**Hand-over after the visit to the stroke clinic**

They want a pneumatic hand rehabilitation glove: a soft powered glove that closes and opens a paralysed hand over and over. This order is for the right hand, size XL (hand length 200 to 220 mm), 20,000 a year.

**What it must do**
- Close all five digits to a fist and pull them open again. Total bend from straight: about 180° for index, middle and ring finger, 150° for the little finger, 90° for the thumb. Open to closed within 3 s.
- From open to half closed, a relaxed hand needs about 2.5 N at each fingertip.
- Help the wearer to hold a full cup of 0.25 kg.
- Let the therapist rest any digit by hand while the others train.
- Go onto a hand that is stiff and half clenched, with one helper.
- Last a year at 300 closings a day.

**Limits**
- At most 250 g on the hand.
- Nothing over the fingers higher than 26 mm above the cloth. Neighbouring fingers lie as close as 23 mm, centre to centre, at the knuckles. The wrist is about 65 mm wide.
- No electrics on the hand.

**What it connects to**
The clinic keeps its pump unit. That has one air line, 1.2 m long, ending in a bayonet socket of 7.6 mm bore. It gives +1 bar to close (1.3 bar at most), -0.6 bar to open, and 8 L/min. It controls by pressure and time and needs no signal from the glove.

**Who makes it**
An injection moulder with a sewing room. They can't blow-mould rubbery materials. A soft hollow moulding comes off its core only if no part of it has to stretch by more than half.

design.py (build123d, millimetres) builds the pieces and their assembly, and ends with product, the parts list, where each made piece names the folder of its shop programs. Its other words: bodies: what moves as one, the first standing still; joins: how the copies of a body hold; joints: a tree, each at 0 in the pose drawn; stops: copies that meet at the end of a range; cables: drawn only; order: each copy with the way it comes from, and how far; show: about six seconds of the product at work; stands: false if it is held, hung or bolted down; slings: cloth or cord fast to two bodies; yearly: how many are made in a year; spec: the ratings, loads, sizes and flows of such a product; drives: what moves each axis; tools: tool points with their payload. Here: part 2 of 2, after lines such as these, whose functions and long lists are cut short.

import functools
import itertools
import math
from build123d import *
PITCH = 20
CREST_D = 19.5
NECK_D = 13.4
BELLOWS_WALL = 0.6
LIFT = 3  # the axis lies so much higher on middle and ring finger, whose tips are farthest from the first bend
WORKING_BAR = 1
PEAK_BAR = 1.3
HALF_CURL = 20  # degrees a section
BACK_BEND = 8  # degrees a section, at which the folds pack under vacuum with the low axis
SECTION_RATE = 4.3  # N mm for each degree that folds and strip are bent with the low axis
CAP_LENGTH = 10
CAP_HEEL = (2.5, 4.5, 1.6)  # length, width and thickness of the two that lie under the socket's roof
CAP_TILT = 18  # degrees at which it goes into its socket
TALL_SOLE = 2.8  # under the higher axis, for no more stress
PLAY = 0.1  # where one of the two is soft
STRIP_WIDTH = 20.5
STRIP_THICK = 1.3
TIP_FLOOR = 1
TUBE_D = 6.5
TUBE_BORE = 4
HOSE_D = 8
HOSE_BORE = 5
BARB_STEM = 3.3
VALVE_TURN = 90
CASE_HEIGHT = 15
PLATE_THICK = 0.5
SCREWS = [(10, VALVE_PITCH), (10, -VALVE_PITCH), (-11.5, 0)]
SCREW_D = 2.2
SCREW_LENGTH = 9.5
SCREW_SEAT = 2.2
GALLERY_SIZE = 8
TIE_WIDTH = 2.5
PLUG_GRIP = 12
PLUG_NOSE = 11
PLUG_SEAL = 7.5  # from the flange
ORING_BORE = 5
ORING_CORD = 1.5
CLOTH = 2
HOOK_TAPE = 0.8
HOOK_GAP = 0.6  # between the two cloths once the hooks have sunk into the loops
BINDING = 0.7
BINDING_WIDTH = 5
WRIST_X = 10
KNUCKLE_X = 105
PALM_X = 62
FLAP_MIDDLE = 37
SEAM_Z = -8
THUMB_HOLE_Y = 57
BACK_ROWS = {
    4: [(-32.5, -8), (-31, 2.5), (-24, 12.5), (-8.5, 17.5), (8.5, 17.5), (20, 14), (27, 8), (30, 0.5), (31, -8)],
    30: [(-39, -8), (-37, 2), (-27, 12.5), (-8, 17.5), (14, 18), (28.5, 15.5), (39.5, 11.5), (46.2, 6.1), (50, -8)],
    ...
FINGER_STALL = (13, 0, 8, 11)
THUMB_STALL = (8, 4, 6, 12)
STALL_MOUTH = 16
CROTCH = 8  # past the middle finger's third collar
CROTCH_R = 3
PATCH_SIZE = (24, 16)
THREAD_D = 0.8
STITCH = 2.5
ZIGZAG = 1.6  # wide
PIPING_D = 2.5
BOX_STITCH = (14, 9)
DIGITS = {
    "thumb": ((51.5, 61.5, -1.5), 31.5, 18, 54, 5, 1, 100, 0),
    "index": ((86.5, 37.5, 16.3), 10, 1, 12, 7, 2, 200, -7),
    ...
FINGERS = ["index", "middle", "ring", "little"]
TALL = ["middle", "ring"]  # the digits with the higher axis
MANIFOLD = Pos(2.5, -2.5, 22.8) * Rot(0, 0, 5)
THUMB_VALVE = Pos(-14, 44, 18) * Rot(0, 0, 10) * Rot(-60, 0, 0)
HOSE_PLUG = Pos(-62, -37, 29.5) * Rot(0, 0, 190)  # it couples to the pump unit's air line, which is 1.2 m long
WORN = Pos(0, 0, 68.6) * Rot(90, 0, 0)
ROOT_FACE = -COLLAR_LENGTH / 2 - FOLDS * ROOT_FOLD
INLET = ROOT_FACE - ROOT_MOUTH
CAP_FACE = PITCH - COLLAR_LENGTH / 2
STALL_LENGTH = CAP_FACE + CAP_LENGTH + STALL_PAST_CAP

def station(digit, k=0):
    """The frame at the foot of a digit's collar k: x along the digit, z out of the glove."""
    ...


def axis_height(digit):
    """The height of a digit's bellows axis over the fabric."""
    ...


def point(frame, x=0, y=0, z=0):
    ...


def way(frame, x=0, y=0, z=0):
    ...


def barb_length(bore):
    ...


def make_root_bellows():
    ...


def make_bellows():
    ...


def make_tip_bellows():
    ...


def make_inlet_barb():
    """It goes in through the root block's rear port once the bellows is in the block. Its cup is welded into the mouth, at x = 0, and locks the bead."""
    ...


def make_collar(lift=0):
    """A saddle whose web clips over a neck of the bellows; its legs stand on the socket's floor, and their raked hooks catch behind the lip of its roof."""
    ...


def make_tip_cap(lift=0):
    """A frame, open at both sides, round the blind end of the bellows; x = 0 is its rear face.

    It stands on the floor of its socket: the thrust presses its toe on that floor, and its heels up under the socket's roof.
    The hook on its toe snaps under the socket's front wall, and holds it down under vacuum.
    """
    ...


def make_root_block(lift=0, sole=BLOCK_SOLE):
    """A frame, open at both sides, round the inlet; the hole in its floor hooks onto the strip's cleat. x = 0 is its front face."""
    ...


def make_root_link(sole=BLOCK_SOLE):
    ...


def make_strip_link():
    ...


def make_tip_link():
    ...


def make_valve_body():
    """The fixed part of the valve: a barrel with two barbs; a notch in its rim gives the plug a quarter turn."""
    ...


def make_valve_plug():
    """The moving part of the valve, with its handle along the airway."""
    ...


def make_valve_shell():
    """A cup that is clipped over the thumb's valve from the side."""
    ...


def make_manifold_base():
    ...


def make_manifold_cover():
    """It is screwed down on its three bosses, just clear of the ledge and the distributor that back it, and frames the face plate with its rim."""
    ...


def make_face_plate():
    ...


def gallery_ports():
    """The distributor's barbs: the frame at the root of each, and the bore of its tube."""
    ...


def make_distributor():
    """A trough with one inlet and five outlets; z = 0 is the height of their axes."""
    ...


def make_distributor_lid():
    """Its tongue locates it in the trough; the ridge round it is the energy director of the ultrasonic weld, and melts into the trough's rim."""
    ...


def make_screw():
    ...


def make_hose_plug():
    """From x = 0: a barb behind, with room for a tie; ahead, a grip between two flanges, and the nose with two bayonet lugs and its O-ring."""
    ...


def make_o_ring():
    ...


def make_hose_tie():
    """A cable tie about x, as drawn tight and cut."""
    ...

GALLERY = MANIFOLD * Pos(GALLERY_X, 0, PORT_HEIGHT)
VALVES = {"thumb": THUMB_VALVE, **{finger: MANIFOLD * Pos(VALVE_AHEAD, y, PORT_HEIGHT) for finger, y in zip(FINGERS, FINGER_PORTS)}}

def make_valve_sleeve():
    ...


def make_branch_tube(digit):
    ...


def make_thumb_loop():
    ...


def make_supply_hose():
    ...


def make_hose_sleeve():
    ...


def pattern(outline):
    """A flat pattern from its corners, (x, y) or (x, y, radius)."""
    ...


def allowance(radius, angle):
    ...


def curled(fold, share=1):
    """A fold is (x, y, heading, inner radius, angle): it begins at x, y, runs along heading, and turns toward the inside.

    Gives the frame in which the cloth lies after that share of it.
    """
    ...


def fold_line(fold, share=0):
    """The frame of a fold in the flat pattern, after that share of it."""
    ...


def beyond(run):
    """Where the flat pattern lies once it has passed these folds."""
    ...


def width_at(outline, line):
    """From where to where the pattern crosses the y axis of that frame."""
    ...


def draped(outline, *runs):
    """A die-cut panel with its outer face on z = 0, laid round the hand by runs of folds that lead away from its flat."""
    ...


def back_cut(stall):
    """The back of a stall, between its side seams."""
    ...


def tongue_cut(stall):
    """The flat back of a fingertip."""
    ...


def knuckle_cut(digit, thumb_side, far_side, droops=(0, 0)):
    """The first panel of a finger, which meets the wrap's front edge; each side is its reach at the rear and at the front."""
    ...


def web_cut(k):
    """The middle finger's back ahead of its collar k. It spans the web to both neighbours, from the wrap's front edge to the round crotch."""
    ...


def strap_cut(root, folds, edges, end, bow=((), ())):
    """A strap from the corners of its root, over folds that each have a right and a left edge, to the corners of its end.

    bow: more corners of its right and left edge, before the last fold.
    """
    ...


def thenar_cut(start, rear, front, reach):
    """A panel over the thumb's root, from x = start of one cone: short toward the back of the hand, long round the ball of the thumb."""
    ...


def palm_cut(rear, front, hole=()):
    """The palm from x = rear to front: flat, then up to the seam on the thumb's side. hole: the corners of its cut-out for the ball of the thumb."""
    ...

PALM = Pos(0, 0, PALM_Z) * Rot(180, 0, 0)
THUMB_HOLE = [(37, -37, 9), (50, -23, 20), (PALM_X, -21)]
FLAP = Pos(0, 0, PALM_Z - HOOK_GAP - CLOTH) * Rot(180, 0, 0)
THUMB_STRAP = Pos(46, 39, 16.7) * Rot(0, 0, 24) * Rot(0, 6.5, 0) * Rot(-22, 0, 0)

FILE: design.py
FINGER_STRAP = Pos(60, -22.4, 18) * Rot(0, 0, -7) * Rot(0, 3.5, 0) * Rot(15, 0, 0)
STRAP_ROOTS = {"Thumb strap": THUMB_STRAP * Pos(4, 4), "Finger strap": FINGER_STRAP * Pos(-14, -3)}
CUTS = {
    "Palm wrap": palm_cut(WRIST_X, 43, THUMB_HOLE),
    "Palm binding": palm_cut(WRIST_X - BINDING_WIDTH, WRIST_X),
    "Finger back": back_cut(FINGER_STALL),
    "Finger tip": tongue_cut(FINGER_STALL),
    "Thumb back": back_cut(THUMB_STALL),
    "Middle knuckle": web_cut(0),
    "Web panel": web_cut(1),
    "Web end": web_cut(2),
    "Index knuckle": knuckle_cut("index", (19, 14), (13, 13), (32, 0)),
    "Ring knuckle": knuckle_cut("ring", (13, 13), (13, 13)),
    "Little knuckle": knuckle_cut("little", (13, 13), (23, 16.5), (0, 50)),
    "Thenar panel": thenar_cut(0, -6, PITCH - 0.3, (5, 9)),
    "Thumb panel": thenar_cut(PITCH, 0.2, PITCH - 4, (4, 2)),
    "Manifold tab": ([(-9, -16.5, 2), (16, -16.5, 2), (16, 16.5, 2), (-9, 16.5, 2)],),
    "Flap": strap_cut([(WRIST_X + 3, 16), (WRIST_X + 3, -33, 23), (PALM_X - 1, -33, 24)], [(36, 27.7, 103, 15, 92)], [(-25.5, 20)], []),
    # The straps are sewn to the back of the wrap, pass round the webs of the thumb and of the little finger, cross on the palm and hook onto the flap
    "Thumb strap": strap_cut([(50, 23, 8), (14, 16.5, 30), (2, 11, 20), (-26, 10, 4), (-21, -12, 5), (-6, -9, 12), (3, 0, 8), (22, -2, 30)],
                             [(57, 0, -3.5, 4, 94.8), (75.5, 0, 22.8, 5, 63.9), (152.9, -31.5, -7.5, 8, 24.8)], [(-10, 18), (-7, 7), (-8.5, 8.5)],
                             [(195, -43.5, 7), (196, -25, 7)], ([(116, -28, 60)], [(88, 10, 5), (126, -19, 60)])),
    "Finger strap": strap_cut([(-2, 3, 10), (-10, 6, 10), (-30, 6, 6), (-30, -12, 6), (-10, -11, 10), (-2, -3, 6)],
                              [(50, 0, 7.1, 6, 116.2), (75, 1, -22.5, 6, 44.7), (124.8, 8.9, 9.8, 12, 21)], [(-3, 3), (-3, 3), (-9, 9)], [(179, 7.5, 5), (175, 28, 5)]),
}


def make_hook_patch():
    with BuildPart() as patch:
        with BuildSketch():
            RectangleRounded(*PATCH_SIZE, 1)
        extrude(amount=-HOOK_TAPE)
    return patch.part


def make_flap_binding():
    """Tape folded over the edge of the flap, as far as the flap lies flat."""
    outline, (fold,) = CUTS["Flap"]
    flat, line = pattern(outline), fold_line(fold)
    with BuildPart() as binding:
        with BuildSketch(Plane.XY.offset(-CLOTH)):
            offset(flat, BINDING)
            offset(flat, BINDING - BINDING_WIDTH, mode=Mode.SUBTRACT)
        extrude(amount=CLOTH + BINDING)
        extrude(flat, amount=CLOTH, dir=(0, 0, -1), mode=Mode.SUBTRACT)
        split(bisect_by=Plane(line.position, z_dir=way(line, 1)), keep=Keep.BOTTOM)
    return binding.part


def make_panel(name):
    return draped(*CUTS[name])


def stall_last(stall, grow=0, behind=0):
    """A fingertip: flat where the strip lies, round at the pad, and a half circle seen from the back."""
    flat, drop, side, pad = stall
    centre = STALL_LENGTH - pad - CLOTH
    with BuildSketch(Plane.YZ.offset(centre)) as half:
        with BuildLine():
            top, edge, low = grow - CLOTH, pad + grow, -CLOTH - drop - side
            if drop:
                Polyline((0, low - edge), (0, top), (flat, top))
                RadiusArc((flat, top), (edge, -CLOTH - drop), drop + grow)
                Line((edge, -CLOTH - drop), (edge, low))
            else:
                Polyline((0, low - edge), (0, CLOTH), (edge, CLOTH), (edge, low))
            RadiusArc((edge, low), (0, low - edge), edge)
        make_face()
    with BuildPart() as last:
        revolve(half.sketch, Axis((centre, 0, 0), (0, 0, -1)), 180)
        extrude(last.faces().filter_by(Plane.YZ), amount=centre + behind, dir=(-1, 0, 0))
    return last.part


def stall_tip(stall, keep, behind=0):
    """The back or the pad of a fingertip, from so far behind the last collar; they meet in the seam that runs round it."""
    with BuildPart() as tip:
        add(stall_last(stall, CLOTH, behind))
        add(stall_last(stall, 0, behind + 1), mode=Mode.SUBTRACT)
        split(bisect_by=Plane.XY.offset(-CLOTH - stall[1] - 0.01), keep=keep)
    return tip.part


def make_finger_pad():
    return stall_tip(FINGER_STALL, Keep.BOTTOM, STALL_MOUTH)


def make_thumb_tip():
    return stall_tip(THUMB_STALL, Keep.TOP)


def make_thumb_pad():
    return stall_tip(THUMB_STALL, Keep.BOTTOM, STALL_MOUTH)


def back_arch(x, row):
    points = [Vector(x, y, z) for y, z in row]
    run = [0, *itertools.accumulate((b - a).length for a, b in zip(points, points[1:]))]
    return Edge.make_spline(points, [Vector(0, 0, 1), Vector(0, 0, -1)], parameters=run, scale=False)


@functools.cache
def wrap_last(grow=0):
    """The last for the back of the wrap, which runs on straight past the seam; grow gives the cloth's outer face."""
    up, steps = Vector(0, 0, 1), 24
    arches = [back_arch(x, row) for x, row in BACK_ROWS.items()]
    sections = []
    for k, arch in enumerate(arches):
        before, after, points = arches[max(k - 1, 0)], arches[min(k + 1, len(arches) - 1)], []
        for t in (i / steps for i in range(steps + 1)):
            out, run = Vector(1, 0, 0).cross(arch % t), after @ t - before @ t
            points.append(arch @ t + out * grow * math.hypot(1, run.dot(out) / run.X))
        skin = Edge.make_spline(points, [up * (arch.length / steps), -up * (arch.length / steps)], parameters=list(range(steps + 1)), scale=False)
        foot = [points[-1], points[-1] - up * (6 - grow), points[0] - up * (6 - grow), points[0]]
        sections.append(Face(Wire([skin, *(Edge.make_line(a, b) for a, b in zip(foot, foot[1:]))])))
    with BuildPart() as last:
        loft(sections)
    return last.part


def wrap_back(rear, front, thicker=0):
    """The back of the wrap, trimmed at its ends, at the seam and where the thumb leaves it."""
    with BuildPart() as back:
        add(wrap_last(CLOTH + thicker))
        with Locations((rear, THUMB_HOLE_Y, SEAM_Z + 0.01)):
            Box(front - rear, 150, 50, align=(Align.MIN, Align.MAX, Align.MIN), mode=Mode.INTERSECT)
        add(wrap_last(-thicker), mode=Mode.SUBTRACT)
    return back.part


def make_back_wrap():
    return wrap_back(WRIST_X, KNUCKLE_X)


def make_back_binding():
    return wrap_back(WRIST_X - BINDING_WIDTH, WRIST_X, BINDING / 2)


# ---------------------------------------------------------------- layout

PANELS = {
    "thumb": ["Thenar panel", "Thumb panel", "Thumb back", "Thumb tip"],
    "index": ["Index knuckle", "Finger back", "Finger back", "Finger back", "Finger tip"],
    "middle": ["Middle knuckle", "Web panel", "Web end", "Finger back", "Finger back", "Finger tip"],
    "ring": ["Ring knuckle", "Finger back", "Finger back", "Finger back", "Finger back", "Finger tip"],
    "little": ["Little knuckle", "Finger back", "Finger back", "Finger tip"],
}
PLACES = {}


def put(piece, frame=Location()):
    """Notes the place of one more copy, and gives its name."""
    PLACES.setdefault(piece, []).append(WORN * frame)
    return f"{piece}-{len(PLACES[piece])}"


def copies(piece, shape):
    return [place * shape for place in PLACES[piece]]


def lay_out(digit):
    """A digit's copies. Section k of the bellows lies behind clip k and link k; panels are listed by the section above them."""
    count, still = DIGITS[digit][4:6]
    on_axis = Pos(0, 0, axis_height(digit))
    inner = range(1, count - 1)
    root_link, block, collar, cap = (f"Tall {name.lower()}" if digit in TALL else name for name in ("Root link", "Root block", "Collar", "Tip cap"))
    return {
        "block": put(block, station(digit) * Pos(ROOT_FACE, 0)),
        "inlet": put("Inlet barb", station(digit) * Pos(INLET, 0, axis_height(digit))),
        "bellows": [put("Root bellows", station(digit) * on_axis), *[put("Bellows", station(digit, k - 1) * on_axis) for k in inner],
                    put("Tip bellows", station(digit, count - 2) * on_axis)],
        "clips": [*[put(collar, station(digit, k)) for k in range(count - 1)], put(cap, station(digit, count - 2) * Pos(CAP_FACE, 0))],
        "links": [put(root_link, station(digit)), *[put("Strip link", station(digit, k)) for k in inner], put("Tip link", station(digit, count - 1))],
        "panels": {k: put(name, station(digit, k - 1)) for k, name in enumerate(PANELS[digit], still)},
        "pad": put("Thumb pad" if digit == "thumb" else "Finger pad", station(digit, count - 2)),
        "valve": put("Valve body", VALVES[digit]),
        "plug": put("Valve plug", VALVES[digit]),
        "tube": put(f"{digit.title()} tube"),
    }


CHAINS = {digit: lay_out(digit) for digit in DIGITS}
SLEEVES = [put("Valve sleeve", GALLERY * frame) for frame, _ in gallery_ports()[:4]]
STRAP_ENDS = {"Thumb strap": THUMB_STRAP * beyond(CUTS["Thumb strap"][1]) * Location((177, -34, 0), -3),
              "Finger strap": FINGER_STRAP * beyond(CUTS["Finger strap"][1]) * Location((155, 14, 0), 10)}
STRAP_PATCHES = {strap: put("Hook patch", frame * Pos(0, 0, -CLOTH)) for strap, frame in STRAP_ENDS.items()}
FLAP_PATCHES = [put("Hook patch", FLAP * Pos(FLAP_MIDDLE, y, -CLOTH)) for y in (-14, 4)]
CASE_PATCHES = [put("Hook patch", MANIFOLD * Pos(3, side * (PATCH_SIZE[1] / 2 + PLAY))) for side in (1, -1)]
TIES = [put("Hose tie", frame * Pos(BARB_STEM / 2, 0)) for frame in (GALLERY * gallery_ports()[5][0], HOSE_PLUG * Rot(0, 0, 180))]
CASE_SCREWS = [put("Screw", MANIFOLD * Pos(x, y, SCREW_SEAT) * Rot(180, 0, 0)) for x, y in SCREWS]

if __name__ == "__main__":
    assembly = Compound(children=[
        WORN * make_back_wrap(),  # Back wrap-1
        WORN * PALM * make_panel("Palm wrap"),  # Palm wrap-1
        WORN * FLAP * make_panel("Flap"),  # Flap-1
        WORN * THUMB_STRAP * make_panel("Thumb strap"),  # Thumb strap-1
        WORN * FINGER_STRAP * make_panel("Finger strap"),  # Finger strap-1
        WORN * FLAP * make_flap_binding(),  # Flap binding-1
        WORN * make_back_binding(),  # Back binding-1
        WORN * PALM * make_panel("Palm binding"),  # Palm binding-1
        *copies("Hook patch", make_hook_patch()),  # Hook patch
        WORN * MANIFOLD * Pos(0, 0, -HOOK_GAP) * make_panel("Manifold tab"),  # Manifold tab-1
        *copies("Thenar panel", make_panel("Thenar panel")),  # Thenar panel
        *copies("Thumb panel", make_panel("Thumb panel")),  # Thumb panel
        *copies("Thumb back", make_panel("Thumb back")),  # Thumb back
        *copies("Thumb tip", make_thumb_tip()),  # Thumb tip
        *copies("Thumb pad", make_thumb_pad()),  # Thumb pad
        *copies("Index knuckle", make_panel("Index knuckle")),  # Index knuckle
        *copies("Middle knuckle", make_panel("Middle knuckle")),  # Middle knuckle
        *copies("Ring knuckle", make_panel("Ring knuckle")),  # Ring knuckle
        *copies("Little knuckle", make_panel("Little knuckle")),  # Little knuckle
        *copies("Web panel", make_panel("Web panel")),  # Web panel
        *copies("Web end", make_panel("Web end")),  # Web end
        *copies("Finger back", make_panel("Finger back")),  # Finger back
        *copies("Finger tip", make_panel("Finger tip")),  # Finger tip
        *copies("Finger pad", make_finger_pad()),  # Finger pad
        *copies("Root link", make_root_link()),  # Root link
        *copies("Tall root link", make_root_link(TALL_SOLE)),  # Tall root link
        *copies("Strip link", make_strip_link()),  # Strip link
        *copies("Tip link", make_tip_link()),  # Tip link
        *copies("Root bellows", make_root_bellows()),  # Root bellows
        *copies("Bellows", make_bellows()),  # Bellows
        *copies("Tip bellows", make_tip_bellows()),  # Tip bellows
        *copies("Inlet barb", make_inlet_barb()),  # Inlet barb
        *copies("Root block", make_root_block()),  # Root block
        *copies("Tall root block", make_root_block(LIFT, TALL_SOLE)),  # Tall root block
        *copies("Collar", make_collar()),  # Collar
        *copies("Tall collar", make_collar(LIFT)),  # Tall collar
        *copies("Tip cap", make_tip_cap()),  # Tip cap
        *copies("Tall tip cap", make_tip_cap(LIFT)),  # Tall tip cap
        WORN * MANIFOLD * make_manifold_base(),  # Manifold base-1
        WORN * MANIFOLD * make_manifold_cover(),  # Manifold cover-1
        WORN * MANIFOLD * Pos(0, 0, CASE_HEIGHT - PLATE_THICK) * make_face_plate(),  # Face plate-1
        WORN * GALLERY * make_distributor(),  # Distributor-1
        WORN * GALLERY * Pos(0, 0, GALLERY_SIZE / 2) * make_distributor_lid(),  # Distributor lid-1
        *copies("Screw", make_screw()),  # Screw
        *copies("Valve body", make_valve_body()),  # Valve body
        *copies("Valve plug", make_valve_plug()),  # Valve plug
        WORN * THUMB_VALVE * make_valve_shell(),  # Valve shell-1
        *copies("Valve sleeve", make_valve_sleeve()),  # Valve sleeve
        *copies("Thumb tube", make_branch_tube("thumb")),  # Thumb tube
        *copies("Index tube", make_branch_tube("index")),  # Index tube
        *copies("Middle tube", make_branch_tube("middle")),  # Middle tube
        *copies("Ring tube", make_branch_tube("ring")),  # Ring tube
        *copies("Little tube", make_branch_tube("little")),  # Little tube
        WORN * make_thumb_loop(),  # Thumb loop-1
        WORN * make_supply_hose(),  # Supply hose-1
        WORN * HOSE_PLUG * Rot(0, 0, 180) * Pos(barb_length(HOSE_BORE), 0) * make_hose_sleeve(),  # Hose sleeve-1
        *copies("Hose tie", make_hose_tie()),  # Hose tie
        WORN * HOSE_PLUG * make_hose_plug(),  # Hose plug-1
        WORN * HOSE_PLUG * Pos(PLUG_GRIP + PLUG_SEAL, 0) * Rot(0, 90, 0) * make_o_ring(),  # O-ring-1
    ])


# ---------------------------------------------------------------- product

BLUE, NAVY, BLACK, GREY = "#1f45d6 fabric", "#101c66 fabric", "#161616 fabric", "#333333 fabric"
VALVE = "two-way airline valve, quarter turn, 4 mm barbs"


def made(material, finish, names, **words):
    return {name: {"folder": name.lower().replace(" ", "_"), "material": material, "finish": finish, **words} for name in names}


def bought_tube(name, grams, d=TUBE_D, bore=TUBE_BORE):
    return {name: {"bought": f"soft polyurethane tube {d} x {bore}, 85 Shore A, cut to length", "material": "TPU", "finish": "black rubber", "tube": d, "grams": grams}}


def at(frame, x=0, y=0, z=0):
    return [round(v, 3) for v in point(WORN * frame, x, y, z)]


def along(frame, x=0, y=0, z=0):
    return [round(v, 5) for v in way(WORN * frame, x, y, z)]


def link_body(digit, k):
    """The body that carries a digit's clip k."""
    still = DIGITS[digit][5]
    return "hand" if k < still else f"{digit} {k + 1 - still}"


def bending(digit):
    """The sections of a digit that bend."""
    return range(DIGITS[digit][5], DIGITS[digit][4])


def curl_axis(digit):
    """A strip bends only about a line in its own plane; the wearer's fingers, which close side by side, turn that line askew."""
    return along(station(digit) * Rot(0, 0, DIGITS[digit][7]), 0, 1)


def lever(digit):
    """The height of a digit's bellows axis over the middle of its strip."""
    return axis_height(digit) - STRIP_THICK / 2


def torque(digit, bar):
    """N m of one section at half its curl: the pressure on its mean bore, at the height of its axis over the strip, less its own spring.

    That spring grows with the square of the height.
    """
    bore = (CREST_D + NECK_D) / 2 - BELLOWS_WALL
    rate = SECTION_RATE * (lever(digit) / lever("index")) ** 2
    return round((bar / 10 * math.pi / 4 * bore**2 * lever(digit) - rate * HALF_CURL) / 1000, 2)


def curl(angles):
    """The joint values that curl each digit by so many degrees in all."""
    return {link_body(digit, k): round(angle / len(bending(digit)), 1) for digit, angle in angles.items() for k in bending(digit)}


def stitch(body, frame):
    """A place that a thread passes, along the frame's x."""
    return [body, at(frame), along(frame, 1)]


def zigzag(run):
    """A zigzag seam along these bodies and frames, which lie on its middle a stitch apart."""
    return [stitch(body, frame * Pos(0, (-1) ** k * ZIGZAG / 2)) for k, (body, frame) in enumerate(run)]


def digit_seam(digit):
    """The seam that runs up one side of a digit, round its tip and down the other side; beside the web it begins at the crotch."""
    count, still = DIGITS[digit][4:6]
    flat, drop, _, pad = THUMB_STALL if digit == "thumb" else FINGER_STALL
    edge = Pos(0, pad + CLOTH + THREAD_D / 2, -CLOTH - drop) * Rot(-90, 0, 0) if drop else Pos(0, flat - (ZIGZAG + THREAD_D) / 2, THREAD_D / 2)
    tip = (count - 2) * PITCH + STALL_LENGTH - pad - CLOTH
    crotch = point(station(digit).inverse() * station("middle", 2), CROTCH + CROTCH_R).X

    def places(side):
        webbed = (digit, side) in (("index", -1), ("middle", 1), ("middle", -1), ("ring", 1))
        start = crotch if webbed else (count - 3 if drop else still) * PITCH
        return [tip - k * STITCH for k in range(1, int((tip - start) / STITCH) + 1)]

    run = [*[(x, 0) for x in places(1)[::-1]], *[(tip, turn) for turn in range(0, 181, 12)], *[(x, 180) for x in places(-1)]]
    return zigzag((link_body(digit, round(x / PITCH)), station(digit) * Pos(x, 0) * Rot(0, 0, -turn) * edge) for x, turn in run)


def box_stitch(frame):
    sides = [(frame * Rot(0, 0, 90 * k), BOX_STITCH[k % 2] / 2 - 2, BOX_STITCH[1 - k % 2] / 2) for k in range(4)]
    places = [stitch("hand", side * Pos(end * half, -out, THREAD_D / 2)) for side, half, out in sides for end in (-1, 1)]
    return places + places[:1]


def on_cloth(cut, x, y):
    """The frame on a draped panel's outer face, at x, y of its flat pattern."""
    frame = Location()
    for fold in itertools.chain(*cut[1:]):
        share = min(point(fold_line(fold).inverse(), x, y).X / allowance(*fold[3:]), 1)
        if share > 0:
            frame = frame * curled(fold, share) * fold_line(fold, share).inverse()
    return frame * Pos(x, y)


def on_panel(place, name, x, y, heading, d=THREAD_D):
    """The frame of a thread or bead of diameter d that lies on a panel, given in its flat pattern."""
    return place * on_cloth(CUTS[name], x, y) * Location((0, 0, d / 2), heading)


def thumb_binding(d, inside=0):
    """The black bead round the opening for the ball of the thumb, or the stitches that hold it, so far inside it."""
    run = [("thumb 2", station("thumb", 1), "Thumb panel", 15.5, 10, 85), ("thumb 2", station("thumb", 1), "Thumb panel", 14, 24, 135),
           ("thumb 1", station("thumb"), "Thenar panel", 20, 33, 165), ("hand", station("thumb"), "Thenar panel", 6, 35.5, 165), ("hand", PALM, "Palm wrap", 38, -40, 100)]
    return [stitch(body, on_panel(place, name, x - inside * math.sin(math.radians(heading)), y + inside * math.cos(math.radians(heading)), heading, d))
            for body, place, name, x, y, heading in run]


def flap_seam():
    """The stitches that hold the binding round the flap's end."""
    radius = (PALM_X - WRIST_X) / 2 - 2 - BINDING_WIDTH
    return zigzag(("hand", FLAP * Pos(FLAP_MIDDLE, -9, THREAD_D / 2) * Rot(0, 0, turn) * Pos(0, -radius)) for turn in range(-80, 81, 8))


def rear_seam(digit, k, side):
    """Where the panel under a digit's section k is sewn to the black cloth behind it, on that side of the strip."""
    name = PANELS[digit][k - DIGITS[digit][5]]
    (x0, y0), *_, (x1, y1) = CUTS[name][0]
    inner, outer = side * (STRIP_WIDTH / 2 + THREAD_D / 2), y0 if side > 0 else y1
    count = max(2, round(abs(outer - inner) / STITCH))
    return zigzag((link_body(digit, k - 1), on_panel(station(digit, k - 1), name, x0 + (x1 - x0) * (y - y0) / (y1 - y0), y, 90 * side))
                  for y in (inner + (outer - inner) * n / count for n in range(count + 1)))


def piping():
    """The black bead across the thumb's strap, where it turns down into the web."""
    outline, (fold, *_) = CUTS["Thumb strap"]
    crest = THUMB_STRAP * curled(fold, 0.3)
    return [stitch("hand", crest * Pos(0, y, PIPING_D / 2) * Rot(0, 0, 90)) for y in width_at(outline, fold_line(fold))]


PIECES = {
    **made("fabric", BLACK, ["Back wrap", "Palm wrap", "Flap", "Manifold tab", "Thenar panel", "Thumb panel"]),
    **made("fabric", BLUE, ["Thumb strap", "Finger strap", "Thumb back", "Thumb tip", "Index knuckle", "Middle knuckle", "Ring knuckle",
                            "Little knuckle", "Web panel", "Web end", "Finger back", "Finger tip"]),
    **made("fabric", "black rubber", ["Thumb pad", "Finger pad"]),  # neoprene with its rubber skin outside, to grip a cup
    **made("TPU", "#1c8ff0 plastic", ["Root link", "Tall root link", "Strip link", "Tip link"], flexible=True),
    **made("TPE", "#1b1b1d plastic", ["Root bellows", "Bellows", "Tip bellows"], flexible=True),
    **made("ABS", "#202022 plastic", ["Root block", "Tall root block", "Collar", "Tall collar", "Tip cap", "Tall tip cap", "Manifold base", "Distributor", "Distributor lid", "Valve shell", "Hose plug"]),
    **made("ABS", "#dcdfe3 plastic", ["Manifold cover"]),
    **made("PC", "#4a4f5a plastic", ["Face plate"]),
    **made("PP", "#1b1b1d plastic", ["Inlet barb"]),
    "Valve body": {"bought": VALVE, "material": "PP", "finish": "#202022 plastic", "grams": 0.5},
    "Valve plug": {"bought": VALVE, "material": "acetal (POM)", "finish": "white plastic", "grams": 1.1},
    **bought_tube("Valve sleeve", 0.4), **bought_tube("Thumb tube", 0.9), **bought_tube("Index tube", 0.7), **bought_tube("Middle tube", 1),
    **bought_tube("Ring tube", 0.9), **bought_tube("Little tube", 0.9), **bought_tube("Thumb loop", 2.1), **bought_tube("Supply hose", 2.2, HOSE_D, HOSE_BORE),
    **{name: {"bought": "elastic binding tape 12 wide, cut to length", "material": "fabric", "finish": "#222222 fabric", "grams": 0.3}
       for name in ("Flap binding", "Back binding", "Palm binding")},
    "Hose sleeve": {"bought": f"elastic braided sleeve {HOSE_D}, cut to length", "material": "fabric", "finish": BLACK, "grams": 0.3},
    "Hook patch": {"bought": f"nylon hook tape {PATCH_SIZE[1]} wide, cut to length", "material": "fabric", "finish": BLACK, "grams": 0.12},
    "Screw": {"bought": f"TAPPING {SCREW_D}x{SCREW_LENGTH}"},
    "Hose tie": {"bought": f"cable tie {TIE_WIDTH} wide", "material": "PA6", "finish": "black plastic", "grams": 0.1},
    "O-ring": {"bought": f"ORING {ORING_BORE}x{ORING_CORD}"},
}
BODIES, JOINTS, DRIVES, SLINGS, STOPS, FLOWS, TOOLS = {"hand": []}, [], [], [], [], [], []
JOINS = [
    # The palm is sewn to the back on the thumb's side only, and the flap on the little finger's: the cuff opens between them
    ["Back wrap-1", "Palm wrap-1", "sew"], ["Flap-1", "Back wrap-1", "sew"], ["Manifold tab-1", "Back wrap-1", "sew"],
    ["Flap binding-1", "Flap-1", "sew"], ["Back binding-1", "Back wrap-1", "sew"], ["Palm binding-1", "Palm wrap-1", "sew"],
    *[[f"{strap}-1", other, "sew"] for strap, patch in STRAP_PATCHES.items() for other in ("Back wrap-1", patch)],
    *[[patch, "Flap-1", "sew"] for patch in FLAP_PATCHES], *[[patch, "Manifold base-1", "glue"] for patch in CASE_PATCHES],
    *[[patch, loops, "sew"] for patches, loops in ((STRAP_PATCHES.values(), "Flap-1"), (FLAP_PATCHES, "Palm wrap-1"), (CASE_PATCHES, "Manifold tab-1")) for patch in patches],
    ["Face plate-1", "Manifold cover-1", "glue"], ["Distributor lid-1", "Distributor-1", "weld"], *[[tie, "Supply hose-1", "clamp"] for tie in TIES],
    ["Hose sleeve-1", "Supply hose-1", "press"], *[[CHAINS[finger]["valve"], "Manifold base-1", "snap"] for finger in FINGERS],
    ["Valve shell-1", "Thumb loop-1", "snap"],
    # Each tube is pushed over a barb
    ["Thumb loop-1", "Distributor-1", "press"], ["Thumb loop-1", CHAINS["thumb"]["valve"], "press"],
    ["Supply hose-1", "Distributor-1", "press"], ["Supply hose-1", "Hose plug-1", "press"],
    *[[sleeve, other, "press"] for sleeve, finger in zip(SLEEVES, FINGERS) for other in ("Distributor-1", CHAINS[finger]["valve"])],
]
for digit, chain in CHAINS.items():
    sections, clips, links, panels, pad = chain["bellows"], chain["clips"], chain["links"], chain["panels"], chain["pad"]
    JOINS += [[chain["tube"], chain["valve"], "press"], [chain["tube"], chain["inlet"], "press"], [chain["inlet"], sections[0], "weld"]]
    JOINS += [[link, "Back wrap-1", "sew"] for link in links[:min(panels)]] + [[panels[min(panels)], "Back wrap-1", "sew"]]
    JOINS += [[clip, section, "snap"] for clip, section in zip([chain["block"], *clips], [*sections, sections[-1]])]
    JOINS += [[clip, socket, "snap"] for clip, socket in zip([chain["block"], *clips], [links[0], *links])]
    JOINS += [[a, b, "weld"] for row in (sections, links) for a, b in zip(row, row[1:])]
    JOINS += [[links[k], panels[k], "sew"] for k in panels] + [[panels[k], panels[k + 1], "sew"] for k in panels if k + 1 in panels]
    JOINS += [[pad, panels[k], "sew"] for k in sorted(panels)[-2:]]
    for k in bending(digit):
        behind, body = link_body(digit, k - 1), link_body(digit, k)
        cloth = [panels[k], pad] if k == max(panels) else [panels[k]]
        BODIES[behind].append(sections[k])
        BODIES[body] = [clips[k], links[k], *cloth]
        # There is no pin: folds and strip bend all along the gap
        JOINTS.append({"name": body, "type": "hinge", "on": behind, "moves": body, "at": at(station(digit, k - 0.5), z=STRIP_THICK / 2), "axis": curl_axis(digit),
                       "range": [-round(BACK_BEND * lever("index") / lever(digit), 1), DIGITS[digit][6] / len(bending(digit))], "flexes": links[k]})
        # A digit's sections share one chamber and all digits one supply, so these drives move together and have no encoders
        DRIVES.append({"joint": body, "by": [sections[k], links[k]], "rated": torque(digit, WORKING_BAR), "peak": torque(digit, PEAK_BAR), "speed": 25})
        SLINGS += [[soft, behind, body] for soft in (*cloth, sections[k])]
    valve = f"{digit} valve"
    BODIES[valve] = [chain["plug"]]
    JOINTS.append({"name": valve, "type": "hinge", "on": "hand", "moves": valve, "at": at(VALVES[digit]), "axis": along(VALVES[digit], z=1),
                   "range": [0, VALVE_TURN], "holds_by": [chain["plug"], chain["valve"]]})
    STOPS += [{"joint": valve, "at": angle, "between": [chain["plug"], chain["valve"]]} for angle in (0, VALVE_TURN)]
    last = station(digit, len(sections) - 2)
    # The air has no outlet: it fills the digit up to its blind end, and is drawn back the same way
    FLOWS.append({"of": "air", "bar": WORKING_BAR, "in": at(HOSE_PLUG, PLUG_GRIP + PLUG_NOSE - 1), "out": at(last, CAP_FACE + 3, 0, axis_height(digit)),
                  "open": {valve: 0}, "shut": {valve: VALVE_TURN}, "bore": 2})
    TOOLS.append({"on": pad, "at": at(last, PITCH - 2, 0, -23), "payload_kg": 0.05})


def step(names, frame, x=0, y=0, z=0, travel=30):
    return {"put": [names] if isinstance(names, str) else names, "from": along(frame, x, y, z), "travel": travel}


def strip_steps(digit):
    """The strip is welded in a flat jig, and sewn to the open back of the digit."""
    tip, *others = CHAINS[digit]["links"][::-1]
    strip = [{"put": [tip]}, *[step(name, station(digit), z=1) for name in others]]
    return [{"group": f"{digit} strip", "steps": strip}, step(f"@{digit} strip", station(digit), z=1)]


def cap_step(digit):
    """The tip cap is slid in heels first, with its toe raised, and then rocked down."""
    frame = station(digit, DIGITS[digit][4] - 2) * Pos(CAP_FACE, 0)
    heel = at(frame, -CAP_HEEL[0], 0, TIP_FLOOR)
    return {"put": [CHAINS[digit]["clips"][-1]], "turn": {"at": heel, "axis": along(frame, y=-1), "angle": CAP_TILT},
            "path": [along(frame * Rot(0, -CAP_TILT, 0), x=CAP_HEEL[0] + 1), along(frame, z=30)]}


def actuator_steps(digit):
    """The sections are threaded on a mandrel, tip first, and hot jaws weld all their laps against it; it is drawn out through the root's open mouth.
    The block goes over the hollow bead. Two jaws then hold the mouth through the block's windows, and the inlet barb, its cup melted in a hot socket,
    is pushed in through the rear port. After a leak test the tip is pushed into its cap, the block hooked on, and the collars clip all down.
    """
    chain, frame = CHAINS[digit], station(digit)
    tip, *others = chain["bellows"][::-1]
    actuator = [{"put": [tip]}, *[step(name, frame, x=-1, travel=40) for name in (*others, chain["block"], chain["inlet"])]]
    cap = at(station(digit, len(others) - 1), CAP_FACE, 0, axis_height(digit))
    return [{"group": f"{digit} actuator", "steps": actuator},
            {"put": [f"@{digit} actuator"], "turn": {"at": cap, "axis": along(frame, y=1), "angle": 3}, "path": [along(frame, x=-CAP_LENGTH), along(frame, z=40)]},
            step(chain["clips"][:-1], frame, z=1)]


HAND = Location()

ORDER = [
    {"put": ["Back wrap-1"]}, step("Back binding-1", HAND, x=-1), step("Manifold tab-1", HAND, z=1),
    *[step(panel, station(digit), x=1) for digit, chain in CHAINS.items() for panel in chain["panels"].values()],
    *[move for digit in DIGITS for move in strip_steps(digit)],
    step("Palm wrap-1", HAND, x=-1, z=-1), step("Palm binding-1", HAND, x=-1),
    {"group": "flap", "steps": [{"put": ["Flap-1"]}, step("Flap binding-1", HAND, z=-1), step(FLAP_PATCHES, HAND, z=1)]}, step("@flap", HAND, z=-1),
    *[{"group": strap, "steps": [{"put": [f"{strap}-1"]}, step(patch, STRAP_ENDS[strap], z=-1, travel=5)]} for strap, patch in STRAP_PATCHES.items()],
    *[{"put": [f"@{strap}"], "in_place": "threaded"} for strap in ("Finger strap", "Thumb strap")],
    *[step(chain["pad"], station(digit), x=1) for digit, chain in CHAINS.items()],
    *[move for digit in DIGITS for move in (cap_step(digit), *actuator_steps(digit))],
    # The inner tie is closed loosely and hung on its barb; the hose is pushed through it, and its tail is drawn tight from above
    {"group": "gallery", "steps": [{"put": ["Distributor-1"]}, step("Distributor lid-1", MANIFOLD, z=1), step(TIES[0], MANIFOLD, x=-1)]},
    {"group": "hose", "steps": [{"put": ["Hose plug-1"]}, step("O-ring-1", HOSE_PLUG, x=1), step("Supply hose-1", HOSE_PLUG, x=-1),
                                {"put": [TIES[1]], "in_place": "tied"}, step("Hose sleeve-1", HOSE_PLUG, x=-1, travel=60)]},
    {"group": "thumb tap", "steps": [{"put": [CHAINS["thumb"]["valve"], CHAINS["thumb"]["plug"]]}, step("Thumb loop-1", THUMB_VALVE, x=-1), step("Valve shell-1", THUMB_VALVE, y=-1)]},
    {"group": "manifold", "steps": [
        {"put": ["Manifold base-1"]}, step("@gallery", MANIFOLD, z=1), step("@hose", MANIFOLD, x=-1), step("@thumb tap", MANIFOLD, x=-1),
        step("Manifold cover-1", MANIFOLD, z=1), step(CASE_SCREWS, MANIFOLD, z=-1), step("Face plate-1", MANIFOLD, z=1),
        *[step(patch, MANIFOLD, z=-1) for patch in CASE_PATCHES],
        # A peg pushes each sleeve through its port onto the distributor, which then backs it while the valve goes in
        step(SLEEVES, MANIFOLD, x=1)]},
    step("@manifold", MANIFOLD, z=1),
    *[{"put": [CHAINS[finger]["valve"], CHAINS[finger]["plug"]], "path": [along(MANIFOLD, x=barb_length(TUBE_BORE) + 1.5), along(MANIFOLD, z=30)]} for finger in FINGERS],
    # One tube at a time: onto its valve, then bowed through the root block's port onto the inlet barb
    *[{"put": [chain["tube"]], "in_place": "threaded"} for chain in CHAINS.values()],
]
SEAMS = [*map(digit_seam, DIGITS), *map(box_stitch, [*STRAP_ROOTS.values(), *STRAP_ENDS.values()]),
         *[rear_seam(digit, k, side) for digit, k in (("thumb", 3), *[(finger, DIGITS[finger][5]) for finger in FINGERS]) for side in (1, -1)]]
THREADS = [*[{"d": THREAD_D, "finish": NAVY, "through": run} for run in SEAMS],
           *[{"d": THREAD_D, "finish": GREY, "through": run} for run in (flap_seam(), thumb_binding(THREAD_D, BINDING_WIDTH - 1))],
           *[{"d": PIPING_D, "finish": BLACK, "through": run} for run in (piping(), thumb_binding(PIPING_D))]]
FIST = {"thumb": 38, "index": 180, "middle": 190, "ring": 190, "little": 165}
OPEN = curl(dict.fromkeys(DIGITS, 0))

# Supply: air from the pump unit, +1 bar to close (1.3 at most) and -0.6 bar to open, 8 L/min; the glove has no electrics.
# It runs through hose plug, supply hose and distributor, then through each digit's valve and tube into its bellows.
# Pump, changeover valves, relief valve and pause key are the pump unit's. Untwisting the plug vents every digit whose valve is open.
product = {
    "name": "Pneumatic hand rehabilitation glove",
    "yearly": 20000,
    "pieces": PIECES,
    "bodies": BODIES,
    "joins": JOINS,
    "joints": JOINTS,
    "stops": STOPS,
    "slings": SLINGS,
    "drives": DRIVES,
    "tools": TOOLS,
    "cables": THREADS,  # sewing threads and piping: the glove has no wires
    "order": ORDER,
    "show": [
        {"move": curl(FIST), "seconds": 1.9},
        {"move": OPEN, "seconds": 1.7},
        {"move": {f"{finger} valve": VALVE_TURN for finger in FINGERS[1:]}, "seconds": 0.6},
        {"move": curl({"thumb": 55, "index": 130}), "seconds": 1.3},
        {"move": OPEN, "seconds": 1.3},
        {"move": {f"{finger} valve": 0 for finger in FINGERS[1:]}, "seconds": 0.4},
    ],
    "spec": {"grams": 177, "flows": FLOWS},
    "stands": False,
}
